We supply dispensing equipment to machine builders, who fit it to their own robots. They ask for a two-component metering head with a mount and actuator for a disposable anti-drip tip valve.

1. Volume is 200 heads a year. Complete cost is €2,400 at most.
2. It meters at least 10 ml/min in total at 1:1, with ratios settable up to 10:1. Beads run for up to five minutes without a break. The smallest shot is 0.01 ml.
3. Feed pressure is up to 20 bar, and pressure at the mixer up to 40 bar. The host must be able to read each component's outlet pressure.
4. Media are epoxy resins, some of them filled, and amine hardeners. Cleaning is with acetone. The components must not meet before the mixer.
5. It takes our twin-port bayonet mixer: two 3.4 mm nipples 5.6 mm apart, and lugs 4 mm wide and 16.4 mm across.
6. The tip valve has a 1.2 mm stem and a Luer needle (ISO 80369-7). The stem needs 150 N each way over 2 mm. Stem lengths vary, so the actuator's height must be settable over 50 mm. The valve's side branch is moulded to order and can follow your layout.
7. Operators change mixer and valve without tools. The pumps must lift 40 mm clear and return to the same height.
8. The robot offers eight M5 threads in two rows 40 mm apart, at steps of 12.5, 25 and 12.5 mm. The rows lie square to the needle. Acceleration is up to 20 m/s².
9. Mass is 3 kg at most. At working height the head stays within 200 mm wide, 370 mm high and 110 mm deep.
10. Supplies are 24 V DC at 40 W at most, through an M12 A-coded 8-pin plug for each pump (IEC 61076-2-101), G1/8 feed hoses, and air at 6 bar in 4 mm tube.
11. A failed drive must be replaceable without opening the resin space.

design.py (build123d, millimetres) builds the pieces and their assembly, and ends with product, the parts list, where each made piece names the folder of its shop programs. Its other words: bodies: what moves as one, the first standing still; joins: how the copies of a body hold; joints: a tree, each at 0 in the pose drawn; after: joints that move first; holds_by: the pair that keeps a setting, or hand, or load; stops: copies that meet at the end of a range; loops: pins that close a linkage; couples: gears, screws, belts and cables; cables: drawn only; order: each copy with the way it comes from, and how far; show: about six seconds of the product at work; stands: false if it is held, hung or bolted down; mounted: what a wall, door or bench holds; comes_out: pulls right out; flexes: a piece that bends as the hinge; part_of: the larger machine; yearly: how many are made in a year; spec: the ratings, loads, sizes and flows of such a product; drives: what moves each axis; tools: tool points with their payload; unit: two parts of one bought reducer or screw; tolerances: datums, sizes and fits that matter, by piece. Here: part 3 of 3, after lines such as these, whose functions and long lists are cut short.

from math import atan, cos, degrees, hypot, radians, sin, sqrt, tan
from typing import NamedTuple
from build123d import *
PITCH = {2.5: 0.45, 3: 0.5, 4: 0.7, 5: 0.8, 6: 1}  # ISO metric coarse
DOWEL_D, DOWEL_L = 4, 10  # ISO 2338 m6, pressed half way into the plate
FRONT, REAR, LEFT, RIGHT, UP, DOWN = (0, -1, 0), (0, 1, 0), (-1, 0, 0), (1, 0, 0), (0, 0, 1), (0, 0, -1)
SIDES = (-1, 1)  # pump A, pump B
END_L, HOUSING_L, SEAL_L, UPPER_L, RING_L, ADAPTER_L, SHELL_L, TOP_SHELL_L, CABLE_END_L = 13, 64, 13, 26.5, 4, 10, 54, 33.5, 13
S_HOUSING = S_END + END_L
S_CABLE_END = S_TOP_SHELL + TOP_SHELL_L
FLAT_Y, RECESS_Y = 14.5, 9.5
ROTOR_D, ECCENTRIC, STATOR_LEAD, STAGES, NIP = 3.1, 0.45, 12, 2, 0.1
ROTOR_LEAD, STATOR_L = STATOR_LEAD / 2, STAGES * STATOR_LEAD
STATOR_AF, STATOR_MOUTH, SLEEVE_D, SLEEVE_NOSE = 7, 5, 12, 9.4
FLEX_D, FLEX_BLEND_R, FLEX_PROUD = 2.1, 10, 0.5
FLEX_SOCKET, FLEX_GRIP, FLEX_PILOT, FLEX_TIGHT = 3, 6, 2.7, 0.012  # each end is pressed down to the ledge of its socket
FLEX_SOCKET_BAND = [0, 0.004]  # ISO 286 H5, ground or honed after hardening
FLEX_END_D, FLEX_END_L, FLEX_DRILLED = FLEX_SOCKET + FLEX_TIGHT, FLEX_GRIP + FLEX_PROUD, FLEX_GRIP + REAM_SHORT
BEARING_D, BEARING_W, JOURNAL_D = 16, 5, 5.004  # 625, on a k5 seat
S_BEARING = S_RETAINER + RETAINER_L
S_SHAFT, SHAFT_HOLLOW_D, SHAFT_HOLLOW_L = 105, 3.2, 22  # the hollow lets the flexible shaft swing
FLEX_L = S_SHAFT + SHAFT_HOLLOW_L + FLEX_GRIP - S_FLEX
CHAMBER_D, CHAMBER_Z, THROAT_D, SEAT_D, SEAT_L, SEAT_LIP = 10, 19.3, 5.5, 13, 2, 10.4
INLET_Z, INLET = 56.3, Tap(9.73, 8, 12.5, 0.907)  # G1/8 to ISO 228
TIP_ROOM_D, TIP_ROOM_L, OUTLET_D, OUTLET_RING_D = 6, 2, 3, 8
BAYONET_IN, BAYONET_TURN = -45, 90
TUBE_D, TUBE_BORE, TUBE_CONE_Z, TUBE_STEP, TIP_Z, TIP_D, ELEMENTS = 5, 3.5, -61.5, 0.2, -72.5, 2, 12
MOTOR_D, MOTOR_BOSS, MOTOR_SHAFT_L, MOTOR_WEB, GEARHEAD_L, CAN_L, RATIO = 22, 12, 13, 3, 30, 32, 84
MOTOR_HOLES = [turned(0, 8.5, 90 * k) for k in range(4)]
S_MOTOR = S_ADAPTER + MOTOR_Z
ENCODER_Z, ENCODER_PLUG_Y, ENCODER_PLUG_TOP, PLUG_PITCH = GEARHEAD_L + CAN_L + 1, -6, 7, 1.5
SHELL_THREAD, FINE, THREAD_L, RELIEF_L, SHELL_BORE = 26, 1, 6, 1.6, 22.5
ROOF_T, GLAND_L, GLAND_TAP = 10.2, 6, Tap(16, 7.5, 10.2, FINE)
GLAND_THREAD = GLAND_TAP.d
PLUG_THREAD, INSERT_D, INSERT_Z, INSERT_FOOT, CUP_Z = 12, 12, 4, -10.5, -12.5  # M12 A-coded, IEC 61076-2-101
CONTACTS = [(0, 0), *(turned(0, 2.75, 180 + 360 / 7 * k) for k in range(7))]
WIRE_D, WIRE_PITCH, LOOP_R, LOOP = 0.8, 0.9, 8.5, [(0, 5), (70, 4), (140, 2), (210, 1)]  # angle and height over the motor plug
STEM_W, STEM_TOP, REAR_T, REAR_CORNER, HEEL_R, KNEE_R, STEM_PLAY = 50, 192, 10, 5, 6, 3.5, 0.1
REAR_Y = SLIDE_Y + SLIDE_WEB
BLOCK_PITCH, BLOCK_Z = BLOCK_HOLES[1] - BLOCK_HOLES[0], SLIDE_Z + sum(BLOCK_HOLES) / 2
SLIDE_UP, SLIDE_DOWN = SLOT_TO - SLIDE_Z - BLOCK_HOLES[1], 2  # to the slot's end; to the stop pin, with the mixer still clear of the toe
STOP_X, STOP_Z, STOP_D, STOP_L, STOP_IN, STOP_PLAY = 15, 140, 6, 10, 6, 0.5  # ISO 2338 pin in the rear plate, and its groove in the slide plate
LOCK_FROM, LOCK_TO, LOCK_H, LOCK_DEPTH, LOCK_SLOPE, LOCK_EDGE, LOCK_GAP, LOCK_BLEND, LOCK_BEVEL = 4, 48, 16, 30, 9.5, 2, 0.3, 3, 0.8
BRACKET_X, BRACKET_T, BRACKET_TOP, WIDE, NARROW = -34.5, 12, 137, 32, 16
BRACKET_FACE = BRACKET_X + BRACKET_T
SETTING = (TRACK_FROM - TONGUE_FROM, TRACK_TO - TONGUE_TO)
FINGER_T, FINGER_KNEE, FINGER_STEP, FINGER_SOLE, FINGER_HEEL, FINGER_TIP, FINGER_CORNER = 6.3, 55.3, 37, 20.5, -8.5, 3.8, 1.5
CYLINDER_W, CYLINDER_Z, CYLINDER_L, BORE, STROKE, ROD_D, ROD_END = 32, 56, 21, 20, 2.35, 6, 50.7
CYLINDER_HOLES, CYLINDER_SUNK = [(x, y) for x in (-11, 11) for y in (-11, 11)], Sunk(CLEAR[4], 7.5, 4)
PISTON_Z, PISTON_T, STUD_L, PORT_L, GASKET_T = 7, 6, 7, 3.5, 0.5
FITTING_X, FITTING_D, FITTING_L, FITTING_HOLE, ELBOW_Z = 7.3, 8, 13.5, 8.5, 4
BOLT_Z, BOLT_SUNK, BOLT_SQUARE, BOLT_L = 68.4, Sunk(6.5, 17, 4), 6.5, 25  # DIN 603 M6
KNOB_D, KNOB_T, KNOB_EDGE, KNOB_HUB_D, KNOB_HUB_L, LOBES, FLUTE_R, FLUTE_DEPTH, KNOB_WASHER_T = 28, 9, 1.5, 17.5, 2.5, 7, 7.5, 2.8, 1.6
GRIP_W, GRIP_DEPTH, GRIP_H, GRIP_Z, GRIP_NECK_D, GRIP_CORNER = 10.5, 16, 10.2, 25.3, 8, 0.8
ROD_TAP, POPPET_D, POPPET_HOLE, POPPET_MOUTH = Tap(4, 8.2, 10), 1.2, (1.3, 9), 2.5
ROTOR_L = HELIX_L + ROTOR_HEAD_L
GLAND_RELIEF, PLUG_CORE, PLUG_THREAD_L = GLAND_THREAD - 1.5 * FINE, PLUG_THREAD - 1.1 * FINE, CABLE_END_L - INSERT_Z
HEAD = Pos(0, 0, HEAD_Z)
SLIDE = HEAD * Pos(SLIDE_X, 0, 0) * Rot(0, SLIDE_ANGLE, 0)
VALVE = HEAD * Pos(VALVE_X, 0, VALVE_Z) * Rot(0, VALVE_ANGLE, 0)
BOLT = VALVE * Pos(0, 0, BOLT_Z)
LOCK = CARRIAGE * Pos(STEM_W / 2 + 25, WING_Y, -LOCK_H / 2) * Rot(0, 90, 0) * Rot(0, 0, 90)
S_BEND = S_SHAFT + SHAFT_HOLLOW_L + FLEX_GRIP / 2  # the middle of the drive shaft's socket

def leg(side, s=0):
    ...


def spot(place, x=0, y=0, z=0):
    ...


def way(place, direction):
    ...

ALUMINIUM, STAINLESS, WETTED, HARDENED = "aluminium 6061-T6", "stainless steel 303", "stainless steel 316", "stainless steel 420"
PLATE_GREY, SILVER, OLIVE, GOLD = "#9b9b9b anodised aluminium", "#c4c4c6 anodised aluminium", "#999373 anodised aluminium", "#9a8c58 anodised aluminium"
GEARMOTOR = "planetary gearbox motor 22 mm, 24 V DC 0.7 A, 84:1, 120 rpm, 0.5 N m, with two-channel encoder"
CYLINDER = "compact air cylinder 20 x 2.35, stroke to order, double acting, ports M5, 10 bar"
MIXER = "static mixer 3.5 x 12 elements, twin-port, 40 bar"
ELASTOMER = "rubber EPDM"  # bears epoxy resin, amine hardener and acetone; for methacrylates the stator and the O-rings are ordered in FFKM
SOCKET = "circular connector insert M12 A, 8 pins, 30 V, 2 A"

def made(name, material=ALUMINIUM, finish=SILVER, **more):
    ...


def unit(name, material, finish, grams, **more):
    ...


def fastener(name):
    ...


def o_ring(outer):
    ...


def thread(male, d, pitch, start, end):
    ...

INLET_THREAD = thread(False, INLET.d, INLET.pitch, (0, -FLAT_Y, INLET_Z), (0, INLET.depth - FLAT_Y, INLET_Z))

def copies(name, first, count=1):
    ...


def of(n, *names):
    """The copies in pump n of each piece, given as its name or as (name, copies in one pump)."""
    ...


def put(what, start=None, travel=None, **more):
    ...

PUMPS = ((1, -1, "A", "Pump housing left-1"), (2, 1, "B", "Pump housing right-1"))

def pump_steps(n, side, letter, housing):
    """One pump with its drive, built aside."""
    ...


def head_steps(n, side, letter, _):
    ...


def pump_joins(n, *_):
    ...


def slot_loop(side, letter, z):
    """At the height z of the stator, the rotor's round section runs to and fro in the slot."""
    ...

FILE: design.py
def wires(side):
    """Motor plus and minus, encoder supply, ground and two channels, from the plug to the socket's solder cups.

    They lie in a loop, so that the plug is mated in view, with the carrier held beside it; the carrier then goes straight on and holds them in.
    """
    cups = [CONTACTS[pin] for pin in (3, 2, 0, 1, 7, 6)]
    plug, up = leg(side, S_MOTOR + ENCODER_Z + ENCODER_PLUG_TOP), way(leg(side), UP)

    def loop(k):
        places = [plug * Rot(0, 0, angle) * Pos(LOOP_R + k % 3 * WIRE_PITCH, 0, z + k // 3 * WIRE_PITCH) for angle, z in LOOP]
        return [["slide", spot(place), way(place, REAR)] for place in places]

    return [{"d": WIRE_D, "finish": f"{colour} plastic", "through": [
        ["slide", spot(plug, (k - 2.5) * PLUG_PITCH, ENCODER_PLUG_Y), up], *loop(k),
        ["slide", spot(leg(side, S_CABLE_END), *cup, CUP_Z), up]]} for k, (cup, colour) in enumerate(zip(cups, ("red", "black", "brown", "blue", "yellow", "white")))]


product = {
    "name": "Two-component metering head with anti-drip valve bracket",
    "yearly": 200,
    "part_of": "dispensing robot",
    "stands": False,
    "mounted": ["Rear plate-1"],
    "pieces": {
        **made("Rear plate", finish=PLATE_GREY), **made("Slide plate", finish=PLATE_GREY), **made("Slide block", finish=PLATE_GREY), **made("Lock block", finish=PLATE_GREY),
        **made("Pump spacer", finish=PLATE_GREY), **made("Sensor block", finish=PLATE_GREY), **made("Sensor bracket", "structural steel S355", "grey zinc steel"),
        **made("Valve bracket", finish=OLIVE), **made("Guide finger", finish=GOLD),
        **made("Knob", STAINLESS, "stainless steel"), **made("Poppet coupling", STAINLESS, "stainless steel"),
        **made("Tip holder", STAINLESS, "stainless steel"),
        **made("Pump housing left", threads=[INLET_THREAD]), **made("Pump housing right", threads=[INLET_THREAD]),
        **made("Housing end"), **made("Mixer connection", WETTED, "stainless steel"), **made("End plate", STAINLESS, "stainless steel"),
        **made("Stator sleeve", WETTED, "stainless steel"), **made("Stator", ELASTOMER, "black rubber"), **made("Rotor", HARDENED, "stainless steel"),
        **made("Flexible shaft", "stainless spring steel 301", "stainless steel"), **made("Drive shaft", HARDENED, "stainless steel"),
        **made("Lower seal housing"), **made("Seal retainer", STAINLESS, "stainless steel"),
        **made("Upper seal housing"),
        **made("Socket carrier"), **made("Coupling hub", STAINLESS, "stainless steel"),
        **made("Spacer ring", STAINLESS, "stainless steel"),
        **made("Drive adapter", threads=[thread(True, SHELL_THREAD, FINE, ADAPTER_L + RELIEF_L, ADAPTER_L + THREAD_L)]),
        **made("Lower shell", threads=[thread(False, SHELL_THREAD, FINE, 0, THREAD_L + 0.5), thread(True, SHELL_THREAD, FINE, SHELL_L + RELIEF_L, SHELL_L + THREAD_L)]),
        **made("Upper shell", threads=[thread(False, SHELL_THREAD, FINE, 0, THREAD_L + 0.5), thread(False, GLAND_THREAD, FINE, TOP_SHELL_L - GLAND_TAP.depth, TOP_SHELL_L)]),
        **made("Cable end", threads=[thread(True, GLAND_THREAD, FINE, -GLAND_L, -RELIEF_L), thread(False, PLUG_THREAD, FINE, CABLE_END_L - PLUG_THREAD_L, CABLE_END_L)]),
        "Gearhead": unit(GEARMOTOR, "steel", "steel", 40, threads=[thread(False, 2.5, PITCH[2.5], (x, y, 0), (x, y, 4.5)) for x, y in MOTOR_HOLES]),
        "Gearhead output": unit(GEARMOTOR, "steel", "steel", 28),
        "Motor can": unit(GEARMOTOR, "steel", "grey zinc steel", 48),
        "Motor armature": unit(GEARMOTOR, "copper", "copper", 18),
        "Encoder board": unit(GEARMOTOR, "FR4", "green plastic", 2),
        "Motor plug": unit("keyed crimp plug, 6 ways, 1.5 mm pitch, 1 A", "PA6", "white plastic", 0.3),
        "Socket insert": unit(SOCKET, "PA6", "#55555a plastic", 1.6),
        "Socket contacts": unit(SOCKET, "brass", "gold", 1.2),
        **made("Coupling star", "rubber NBR", "black rubber"),
        "Bearing inner ring": {"bought": "BEARING 625"},
        "Bearing outer ring": {"bought": "BEARING 625"},
        "Circlip": unit("shaft circlip DIN 471 5 x 0.6, groove 4.8 x 0.7", "spring steel", "blackened steel", 0.09, flexible=True),
        "Shaft seal": unit("spring-loaded rotary lip seal 5 x 10 x 3.6, PTFE, 40 bar", "PTFE", "white plastic", 0.25, flexible=True),
        "Housing O-ring": o_ring(SEAT_D), "Stator O-ring": o_ring(SLEEVE_D), "Outlet O-ring": o_ring(OUTLET_RING_D),
        "Bleed seal": unit("ptfe washer M4, 4.3 x 9 x 0.8", "PTFE", "white plastic", 0.09),
        "Sensor seal": unit("ptfe seal ring of the M5 pressure sensor, 2.9 x 4.1 x 0.6", "PTFE", "white plastic", 0.01),
        "Pressure sensor": unit("flush diaphragm pressure sensor M5, 0 to 40 bar, 10 V bridge, with plug end", WETTED, "stainless steel", 6, threads=[thread(True, 5, PITCH[5], 0, -6.8)]),
        "Mixer cap": unit("bayonet ring for a twin-port static mixer", "PP", "black plastic", 1.2),
        "Mixer tube": unit(MIXER, "PP", "#d0ba78 plastic", 0.9), "Mixer elements": unit(MIXER, "PP", "white plastic", 0.06),
        "Cylinder body": unit(CYLINDER, "aluminium", OLIVE, 50, threads=[
            *(thread(False, 4, PITCH[4], (x, y, CYLINDER_L), (x, y, CYLINDER_L - 10)) for x, y in CYLINDER_HOLES),
            thread(False, 5, PITCH[5], (FITTING_X, 0, CYLINDER_L), (FITTING_X, 0, CYLINDER_L - PORT_L - 1)),
            thread(False, 5, PITCH[5], (0, CYLINDER_W / 2, ELBOW_Z), (0, CYLINDER_W / 2 - PORT_L - 1, ELBOW_Z))]),
        "Cylinder piston": unit(CYLINDER, "stainless steel", OLIVE, 14, threads=[thread(True, 4, PITCH[4], ROD_END - CYLINDER_Z, ROD_END - CYLINDER_Z - STUD_L)]),
        "Port gasket": unit("sealing washer M5, 5.1 x 7 x 0.6", "rubber NBR", "black rubber", 0.02),
        "Air fitting": unit("miniature push-in pneumatic fitting M5, 4 mm tube, straight, round body, 10 bar", "brass", "nickel", 3.3, threads=[thread(True, 5, PITCH[5], 0, -PORT_L)]),
        "Air elbow": unit("miniature push-in elbow M5, 4 mm tube, swivelling, 10 bar", "brass", "nickel", 4, threads=[thread(True, 5, PITCH[5], 0, -PORT_L)]),
        "Carriage bolt": unit("carriage bolt M6 x 25, DIN 603, class 4.6, zinc plated", "steel", "zinc steel", 7.8, threads=[thread(True, 6, PITCH[6], -7, -BOLT_L)]),
        "Stop pin": fastener(f"ISO2338 {STOP_D}x{STOP_L}"), "Bracket dowel": fastener(f"ISO2338 {DOWEL_D}x{DOWEL_L}"), "Spacer dowel": fastener(f"ISO2338 {DOWEL_D}x{DOWEL_L}"),
        "Knob washer": unit("large washer ISO7093 M6, 18 x 1.6", "stainless steel", "stainless steel", 2.8),
        "Slide wing screw": unit("wing screw M5 x 25, DIN 316, zinc steel", "steel", "zinc steel", 9.3, threads=[thread(True, 5, PITCH[5], 0, PITCH[5] - 25)]),
        "Poppet wing screw": unit("wing screw M5 x 10, DIN 316, zinc steel", "steel", "zinc steel", 7.5, threads=[thread(True, 5, PITCH[5], 0, PITCH[5] - 10)]),
        "Stator key screw": unit("cone-point set screw ISO 4027 M3 x 8", "stainless steel", "stainless steel", 0.35, threads=[thread(True, 3, PITCH[3], 0, -6.9)]),
        "Drive lock screw": unit("cone-point set screw ISO 4027 M3 x 10", "steel", "blackened steel", 0.45, threads=[thread(True, 3, PITCH[3], 0, -8.9)]),
        "Hub set screw": fastener("ISO4026 M3x4"), "End plate screw": fastener("ISO7380 M3x10"), "Motor screw": fastener("ISO4762 M2.5x6"),
        "Spacer ring screw": fastener("ISO4762 M3x8"), "Housing end screw": fastener("ISO4762 M3x12"), "Mixer connection screw": fastener("ISO4762 M3x12"),
        "Tie screw": fastener("ISO4762 M3x40"), "Bleed screw": fastener("ISO4762 M4x8"), "Cylinder screw": fastener("ISO4762 M4x10"),
        "Sensor bracket screw": fastener("ISO4762 M4x10"), "Sensor block screw": fastener("ISO4762 M4x10"), "Bracket screw": fastener("ISO4762 M4x16"),
        "Spacer screw": fastener("ISO4762 M4x16"), "Slide block screw": fastener("ISO4762 M4x20"), "Lock block screw": fastener("ISO4762 M4x20"),
        "Pump screw": fastener("ISO4762 M5x25"),
    },
    "bodies": {
        "frame": ["Rear plate-1", "Valve bracket-1", "Tip holder-1", "Stop pin-1", *copies("Bracket dowel", 1, 2), *copies("Bracket screw", 1, 3)],
        "slide": [
            "Slide plate-1", "Slide block-1", "Lock block-1", "Sensor bracket-1", "Sensor block-1", "Sensor block screw-1", "Mixer connection-1", "End plate-1",
            "Mixer cap-1", "Mixer tube-1", "Mixer elements-1",
            *(copy for n, _, _, housing in PUMPS for copy in (housing, *of(
                n, "Slide block screw", "Lock block screw", "Sensor bracket screw", "Pump spacer", ("Spacer screw", 2), "Pump screw", "Bleed seal", "Bleed screw", "Housing end",
                ("Housing end screw", 3), "Stator sleeve", "Stator", "Stator O-ring", "Stator key screw", "Lower seal housing", "Upper seal housing", "Housing O-ring", ("Shaft seal", 2),
                "Seal retainer", ("Bearing outer ring", 2), ("Spacer dowel", 2), ("Tie screw", 4), ("Drive lock screw", 2), "Spacer ring", ("Spacer ring screw", 4), "Drive adapter", "Gearhead",
                "Motor can", "Encoder board", "Motor plug", ("Motor screw", 4), "Lower shell", "Socket carrier", "Upper shell", "Cable end", "Socket insert", "Socket contacts", "Outlet O-ring",
                ("Mixer connection screw", 2), "Sensor seal", "Pressure sensor", ("End plate screw", 2))))],
        **{f"shaft {letter}": of(n, "Drive shaft", ("Bearing inner ring", 2), "Circlip", ("Coupling hub", 2), ("Hub set screw", 2), "Coupling star", "Gearhead output")
           for n, _, letter, *_ in PUMPS},
        **{f"{body} {letter}": of(n, piece) for n, _, letter, _ in PUMPS for body, piece in (("wire", "Flexible shaft"), ("helix", "Rotor"))},
        **{f"armature {letter}": of(n, "Motor armature") for n, _, letter, *_ in PUMPS},
        "wing screw": ["Slide wing screw-1"],
        "actuator": ["Guide finger-1", "Carriage bolt-1", "Knob washer-1", "Cylinder body-1", "Air fitting-1", "Air elbow-1", *copies("Port gasket", 1, 2), *copies("Cylinder screw", 1, 4)],
        "knob": ["Knob-1"],
        "poppet": ["Cylinder piston-1", "Poppet coupling-1"],
        "poppet screw": ["Poppet wing screw-1"],
    },
    "joins": [*(join for pump in PUMPS for join in pump_joins(*pump)), ["Mixer tube-1", "Mixer connection-1", "press"],
              ["Tip holder-1", "Valve bracket-1", "press"], ["Stop pin-1", "Rear plate-1", "press"]],
    "joints": [
        {"name": "pump slide", "type": "slide", "on": "frame", "moves": "slide", "at": spot(SLIDE, 0, REAR_Y, BLOCK_Z), "axis": way(SLIDE, UP), "range": [-SLIDE_DOWN, SLIDE_UP],
         "after": {"slide lock": 180}, "holds_by": ["Slide wing screw-1", "Rear plate-1"]},
        {"name": "slide lock", "type": "screw", "on": "slide", "moves": "wing screw", "at": spot(LOCK), "axis": way(LOCK, UP), "pitch": PITCH[5],
         "range": [0, 360 * (LOCK_TO - STEM_W / 2) / PITCH[5]], "comes_out": True},
        *({"name": f"rotor {letter}", "type": "hinge", "on": "slide", "moves": f"shaft {letter}", "at": spot(leg(side, S_BEARING + BEARING_W)), "axis": way(leg(side), UP)}
          for _, side, letter, *_ in PUMPS),
        # The rotor turns with the drive shaft, while the stator's slot leads its axis once backward round a circle of 0.45; the flexible shaft bends to suit.
        *({"name": f"{name} {letter}", "type": "hinge", "on": f"{on} {letter}", "moves": f"{moves} {letter}", "at": spot(leg(side, S_BEND)), "axis": way(leg(side), axis),
           "range": [-1, 1], "flexes": f"Flexible shaft-{n}"}
          for n, side, letter, _ in PUMPS for name, on, moves, axis in (("orbit nod", "shaft", "wire", RIGHT), ("orbit sway", "wire", "helix", REAR))),
        *({"name": f"motor {letter}", "type": "hinge", "on": "slide", "moves": f"armature {letter}", "at": spot(leg(side, S_MOTOR + GEARHEAD_L + CAN_L / 2)), "axis": way(leg(side), UP)}
          for _, side, letter, *_ in PUMPS),
        {"name": "actuator setting", "type": "slide", "on": "frame", "moves": "actuator", "at": spot(BOLT, BRACKET_FACE), "axis": way(VALVE, UP), "range": list(SETTING),
         "after": {"knob": 180}, "holds_by": ["Knob washer-1", "Valve bracket-1"]},
        {"name": "knob", "type": "screw", "on": "actuator", "moves": "knob", "at": spot(BOLT, BRACKET_X - KNOB_WASHER_T), "axis": way(VALVE, LEFT), "pitch": PITCH[6],
         "range": [0, 360 * (BOLT_L - FINGER_T + BOLT_SUNK.depth - BRACKET_T - KNOB_WASHER_T) / PITCH[6]], "comes_out": True},
        {"name": "poppet", "type": "slide", "on": "actuator", "moves": "poppet", "at": spot(VALVE, 0, 0, CYLINDER_Z), "axis": way(VALVE, UP), "range": [0, STROKE]},
        {"name": "poppet clamp", "type": "screw", "on": "poppet", "moves": "poppet screw", "at": spot(VALVE, 0, -GRIP_DEPTH / 2, GRIP_Z + GRIP_H / 2), "axis": list(FRONT),
         "pitch": PITCH[5], "range": [0, 360 * (GRIP_DEPTH - POPPET_D) / 2 / PITCH[5]], "comes_out": True},
    ],
    "stops": [
        {"joint": "pump slide", "at": SLIDE_UP, "between": ["Slide block-1", "Rear plate-1"]},
        {"joint": "pump slide", "at": -SLIDE_DOWN, "between": ["Slide plate-1", "Stop pin-1"]},
        *({"joint": "actuator setting", "at": end, "between": ["Guide finger-1", "Valve bracket-1"]} for end in SETTING),
        *({"joint": "poppet", "at": end, "between": ["Cylinder piston-1", "Cylinder body-1"]} for end in (0, STROKE)),
    ],
    "couples": [
        *({"follows": f"motor {letter}", "drive": f"rotor {letter}", "ratio": RATIO, "between": of(n, "Motor armature", "Gearhead output"), "unit": True} for n, _, letter, _ in PUMPS),
    ],
    "loops": [slot_loop(side, letter, STATOR_L / 2 + k * STATOR_LEAD / 8) for _, side, letter, _ in PUMPS for k in (-1, 1)],
    "drives": [
        # 9 mN m at 10080 rpm through 84:1 at 65 % gives 0.5 N m; 40 bar and the stator's friction ask about 0.1. The cylinder gives 188 N out and 170 N in at 6 bar.
        *({"joint": f"rotor {letter}", "by": of(n, "Motor can", "Motor armature"), "rated": 0.5, "peak": 0.7, "speed": 720, "brake": False} for n, _, letter, *_ in PUMPS),
        {"joint": "poppet", "by": ["Cylinder body-1", "Cylinder piston-1"], "rated": 170, "peak": 188, "speed": 100, "brake": False},
    ],
    "tools": [{"on": "Poppet coupling-1", "at": spot(VALVE, 0, 0, GRIP_Z), "payload_kg": 0.01}, {"on": "Mixer tube-1", "at": spot(HEAD, 0, 0, TIP_Z), "payload_kg": 0.01}],
    # The controller stands in its own case and holds the motor drivers, the stop button and the 5/2 air valve; the head's wiring ends at its sockets.
    # 24 V, 0.7 A (1 A peak) a motor: H-bridge A or B of the controller, through the M12 socket, red and black wires, to the motor plug. The stop button cuts this rail.
    # The controller holds the two motors together to 1.5 A, 36 W.
    # 5 V, 20 mA an encoder: the controller, through the same socket, brown and blue wires; channels A and B return on yellow and white to its counter inputs.
    # 10 V, 5 mA a pressure sensor: the controller's bridge inputs, on leads that plug on to the sensors and are tied to the sensor bracket and sensor block.
    # Either sensor stops both motors at the pressure set for the job, 40 bar at most.
    # Air, 6 bar: two 4 mm tubes from the 5/2 valve; the straight fitting shuts the tip, also when power fails, and the elbow opens it. There are no brakes.
    "cables": [wire for side in SIDES for wire in wires(side)],
    # The hubs' set screws, the motor screws, the tie screws, the shells, the cable ends and the poppet coupling go in with threadlocker.
    # Each flexible shaft is pressed in with its whole waist in a split guide bush, whose nose follows it into the drive shaft's hollow.
    # The rotor is guided by its head and pushed on its tip.
    # Each stator is wetted and wound on to its rotor. Both hubs stand with their set screws the same way when a drive is plugged in.
    "order": [
        *(step for pump in PUMPS for step in pump_steps(*pump)),
        {"group": "twin pump", "steps": [
            put("Mixer connection-1"), *(step for pump in PUMPS for step in head_steps(*pump)), put(copies("Sensor seal", 1, 2), FRONT, 14), put(copies("Pressure sensor", 1, 2), FRONT, 16),
            put("End plate-1", DOWN, 10), put(copies("End plate screw", 1, 4), DOWN, 16),
            put(["Mixer tube-1", "Mixer elements-1"], DOWN, 8), put("Mixer cap-1", DOWN, 78, turn={"at": spot(HEAD), "axis": list(UP), "angle": -BAYONET_TURN})]},
        {"group": "cylinder", "steps": [
            put(["Cylinder body-1", "Cylinder piston-1"]), put("Poppet coupling-1", way(VALVE, DOWN), 10), put("Poppet wing screw-1", FRONT, 12),
            put("Port gasket-2", REAR, 3), put("Air elbow-1", REAR, 6)]},
        {"group": "actuator", "steps": [
            put("Guide finger-1"), put("Carriage bolt-1", way(VALVE, RIGHT), 65), put("@cylinder", way(VALVE, RIGHT), 36), put(copies("Cylinder screw", 1, 4), way(VALVE, UP), 18),
            put("Port gasket-1", way(VALVE, UP), 9), put("Air fitting-1", way(VALVE, UP), 12)]},
        put("Rear plate-1"), put(["Stop pin-1", *copies("Bracket dowel", 1, 2)], FRONT, 8), put("Valve bracket-1", FRONT, 10), put(copies("Bracket screw", 1, 3), REAR, 24),
        put("Tip holder-1", way(VALVE, UP), 18),
        put("@actuator", way(VALVE, RIGHT), 26), put("Knob washer-1", way(VALVE, LEFT), 14), put("Knob-1", way(VALVE, LEFT), 12),
        put("Slide plate-1", FRONT, 14), put("Slide block-1", REAR, 14), put(copies("Slide block screw", 1, 2), FRONT, 28),
        put("Lock block-1", way(SLIDE, RIGHT), 25), put(copies("Lock block screw", 1, 2), way(SLIDE, DOWN), 26), put("Slide wing screw-1", way(SLIDE, RIGHT), 26),
        put("Sensor bracket-1", way(SLIDE, DOWN), 20), put(copies("Sensor bracket screw", 1, 2), way(SLIDE, DOWN), 14),
        put("Sensor block-1", way(SLIDE, LEFT), 6), put("Sensor block screw-1", way(SLIDE, LEFT), 18),
        put(copies("Spacer dowel", 1, 4), FRONT, 8), put(copies("Pump spacer", 1, 2), FRONT, 8), put(copies("Spacer screw", 1, 4), FRONT, 24),
        put("@twin pump", FRONT, 70), put(copies("Pump screw", 1, 2), FRONT, 35),
    ],
    "show": [
        {"move": {"slide lock": 180, "knob": 180}, "seconds": 0.5},
        {"move": {"pump slide": 35, "actuator setting": 30}, "seconds": 1},
        {"move": {"pump slide": 0, "actuator setting": 0}, "seconds": 1},
        {"move": {"slide lock": 0, "knob": 0}, "seconds": 0.5},
        {"move": {"poppet": STROKE}, "seconds": 0.3},
        {"move": {"rotor A": 1440, "rotor B": 720}, "seconds": 2.2, "steady": True},
        {"move": {"rotor A": 1350, "rotor B": 675, "poppet": 0}, "seconds": 0.5},
    ],
    "tolerances": {
        "Flexible shaft": {"features": [{"at": [FLEX_END_D / 2, 0, z], "size": "js5", "ra": 0.2} for z in (FLEX_GRIP / 2, FLEX_L - FLEX_GRIP / 2)]
                           + [{"at": [FLEX_D / 2, 0, FLEX_L / 2], "size": "h8", "ra": 0.2}]},
        "Rotor": {"features": [{"at": [FLEX_SOCKET / 2, 0, ROTOR_L - FLEX_GRIP / 2], "size": FLEX_SOCKET_BAND, "ra": 0.2}]},
        "Drive shaft": {"features": [{"at": [FLEX_SOCKET / 2, 0, SHAFT_HOLLOW_L + FLEX_GRIP / 2], "size": FLEX_SOCKET_BAND, "ra": 0.2}]},
    },
    "spec": {
        "grams": 2550,
        "size": [179, None, 340],
        "volts": 24,
        "watts": 34,
        "mates": [["Pump housing left-1", "G1/8"], ["Pump housing right-1", "G1/8"]],
        "loads": [{"in": "Mixer connection-1", "bar": 40}, {"in": "Mixer tube-1", "bar": 40}, {"in": "Pump housing left-1", "bar": 20}, {"in": "Pump housing right-1", "bar": 20},
                  {"on": "Tip holder-1", "newtons": 188, "way": way(VALVE, DOWN)}, {"joint": "actuator setting", "newtons": 188},
                  {"joint": "rotor A", "newton_metres": 0.7}, {"joint": "rotor B", "newton_metres": 0.7}],
        "flows": [{"of": "epoxy resin", "bar": 20, "in": spot(leg(side, S_HOUSING), 0, 1 - FLAT_Y, INLET_Z), "out": spot(HEAD, 0, 0, TIP_Z + 1)} for side in SIDES],
    },
}
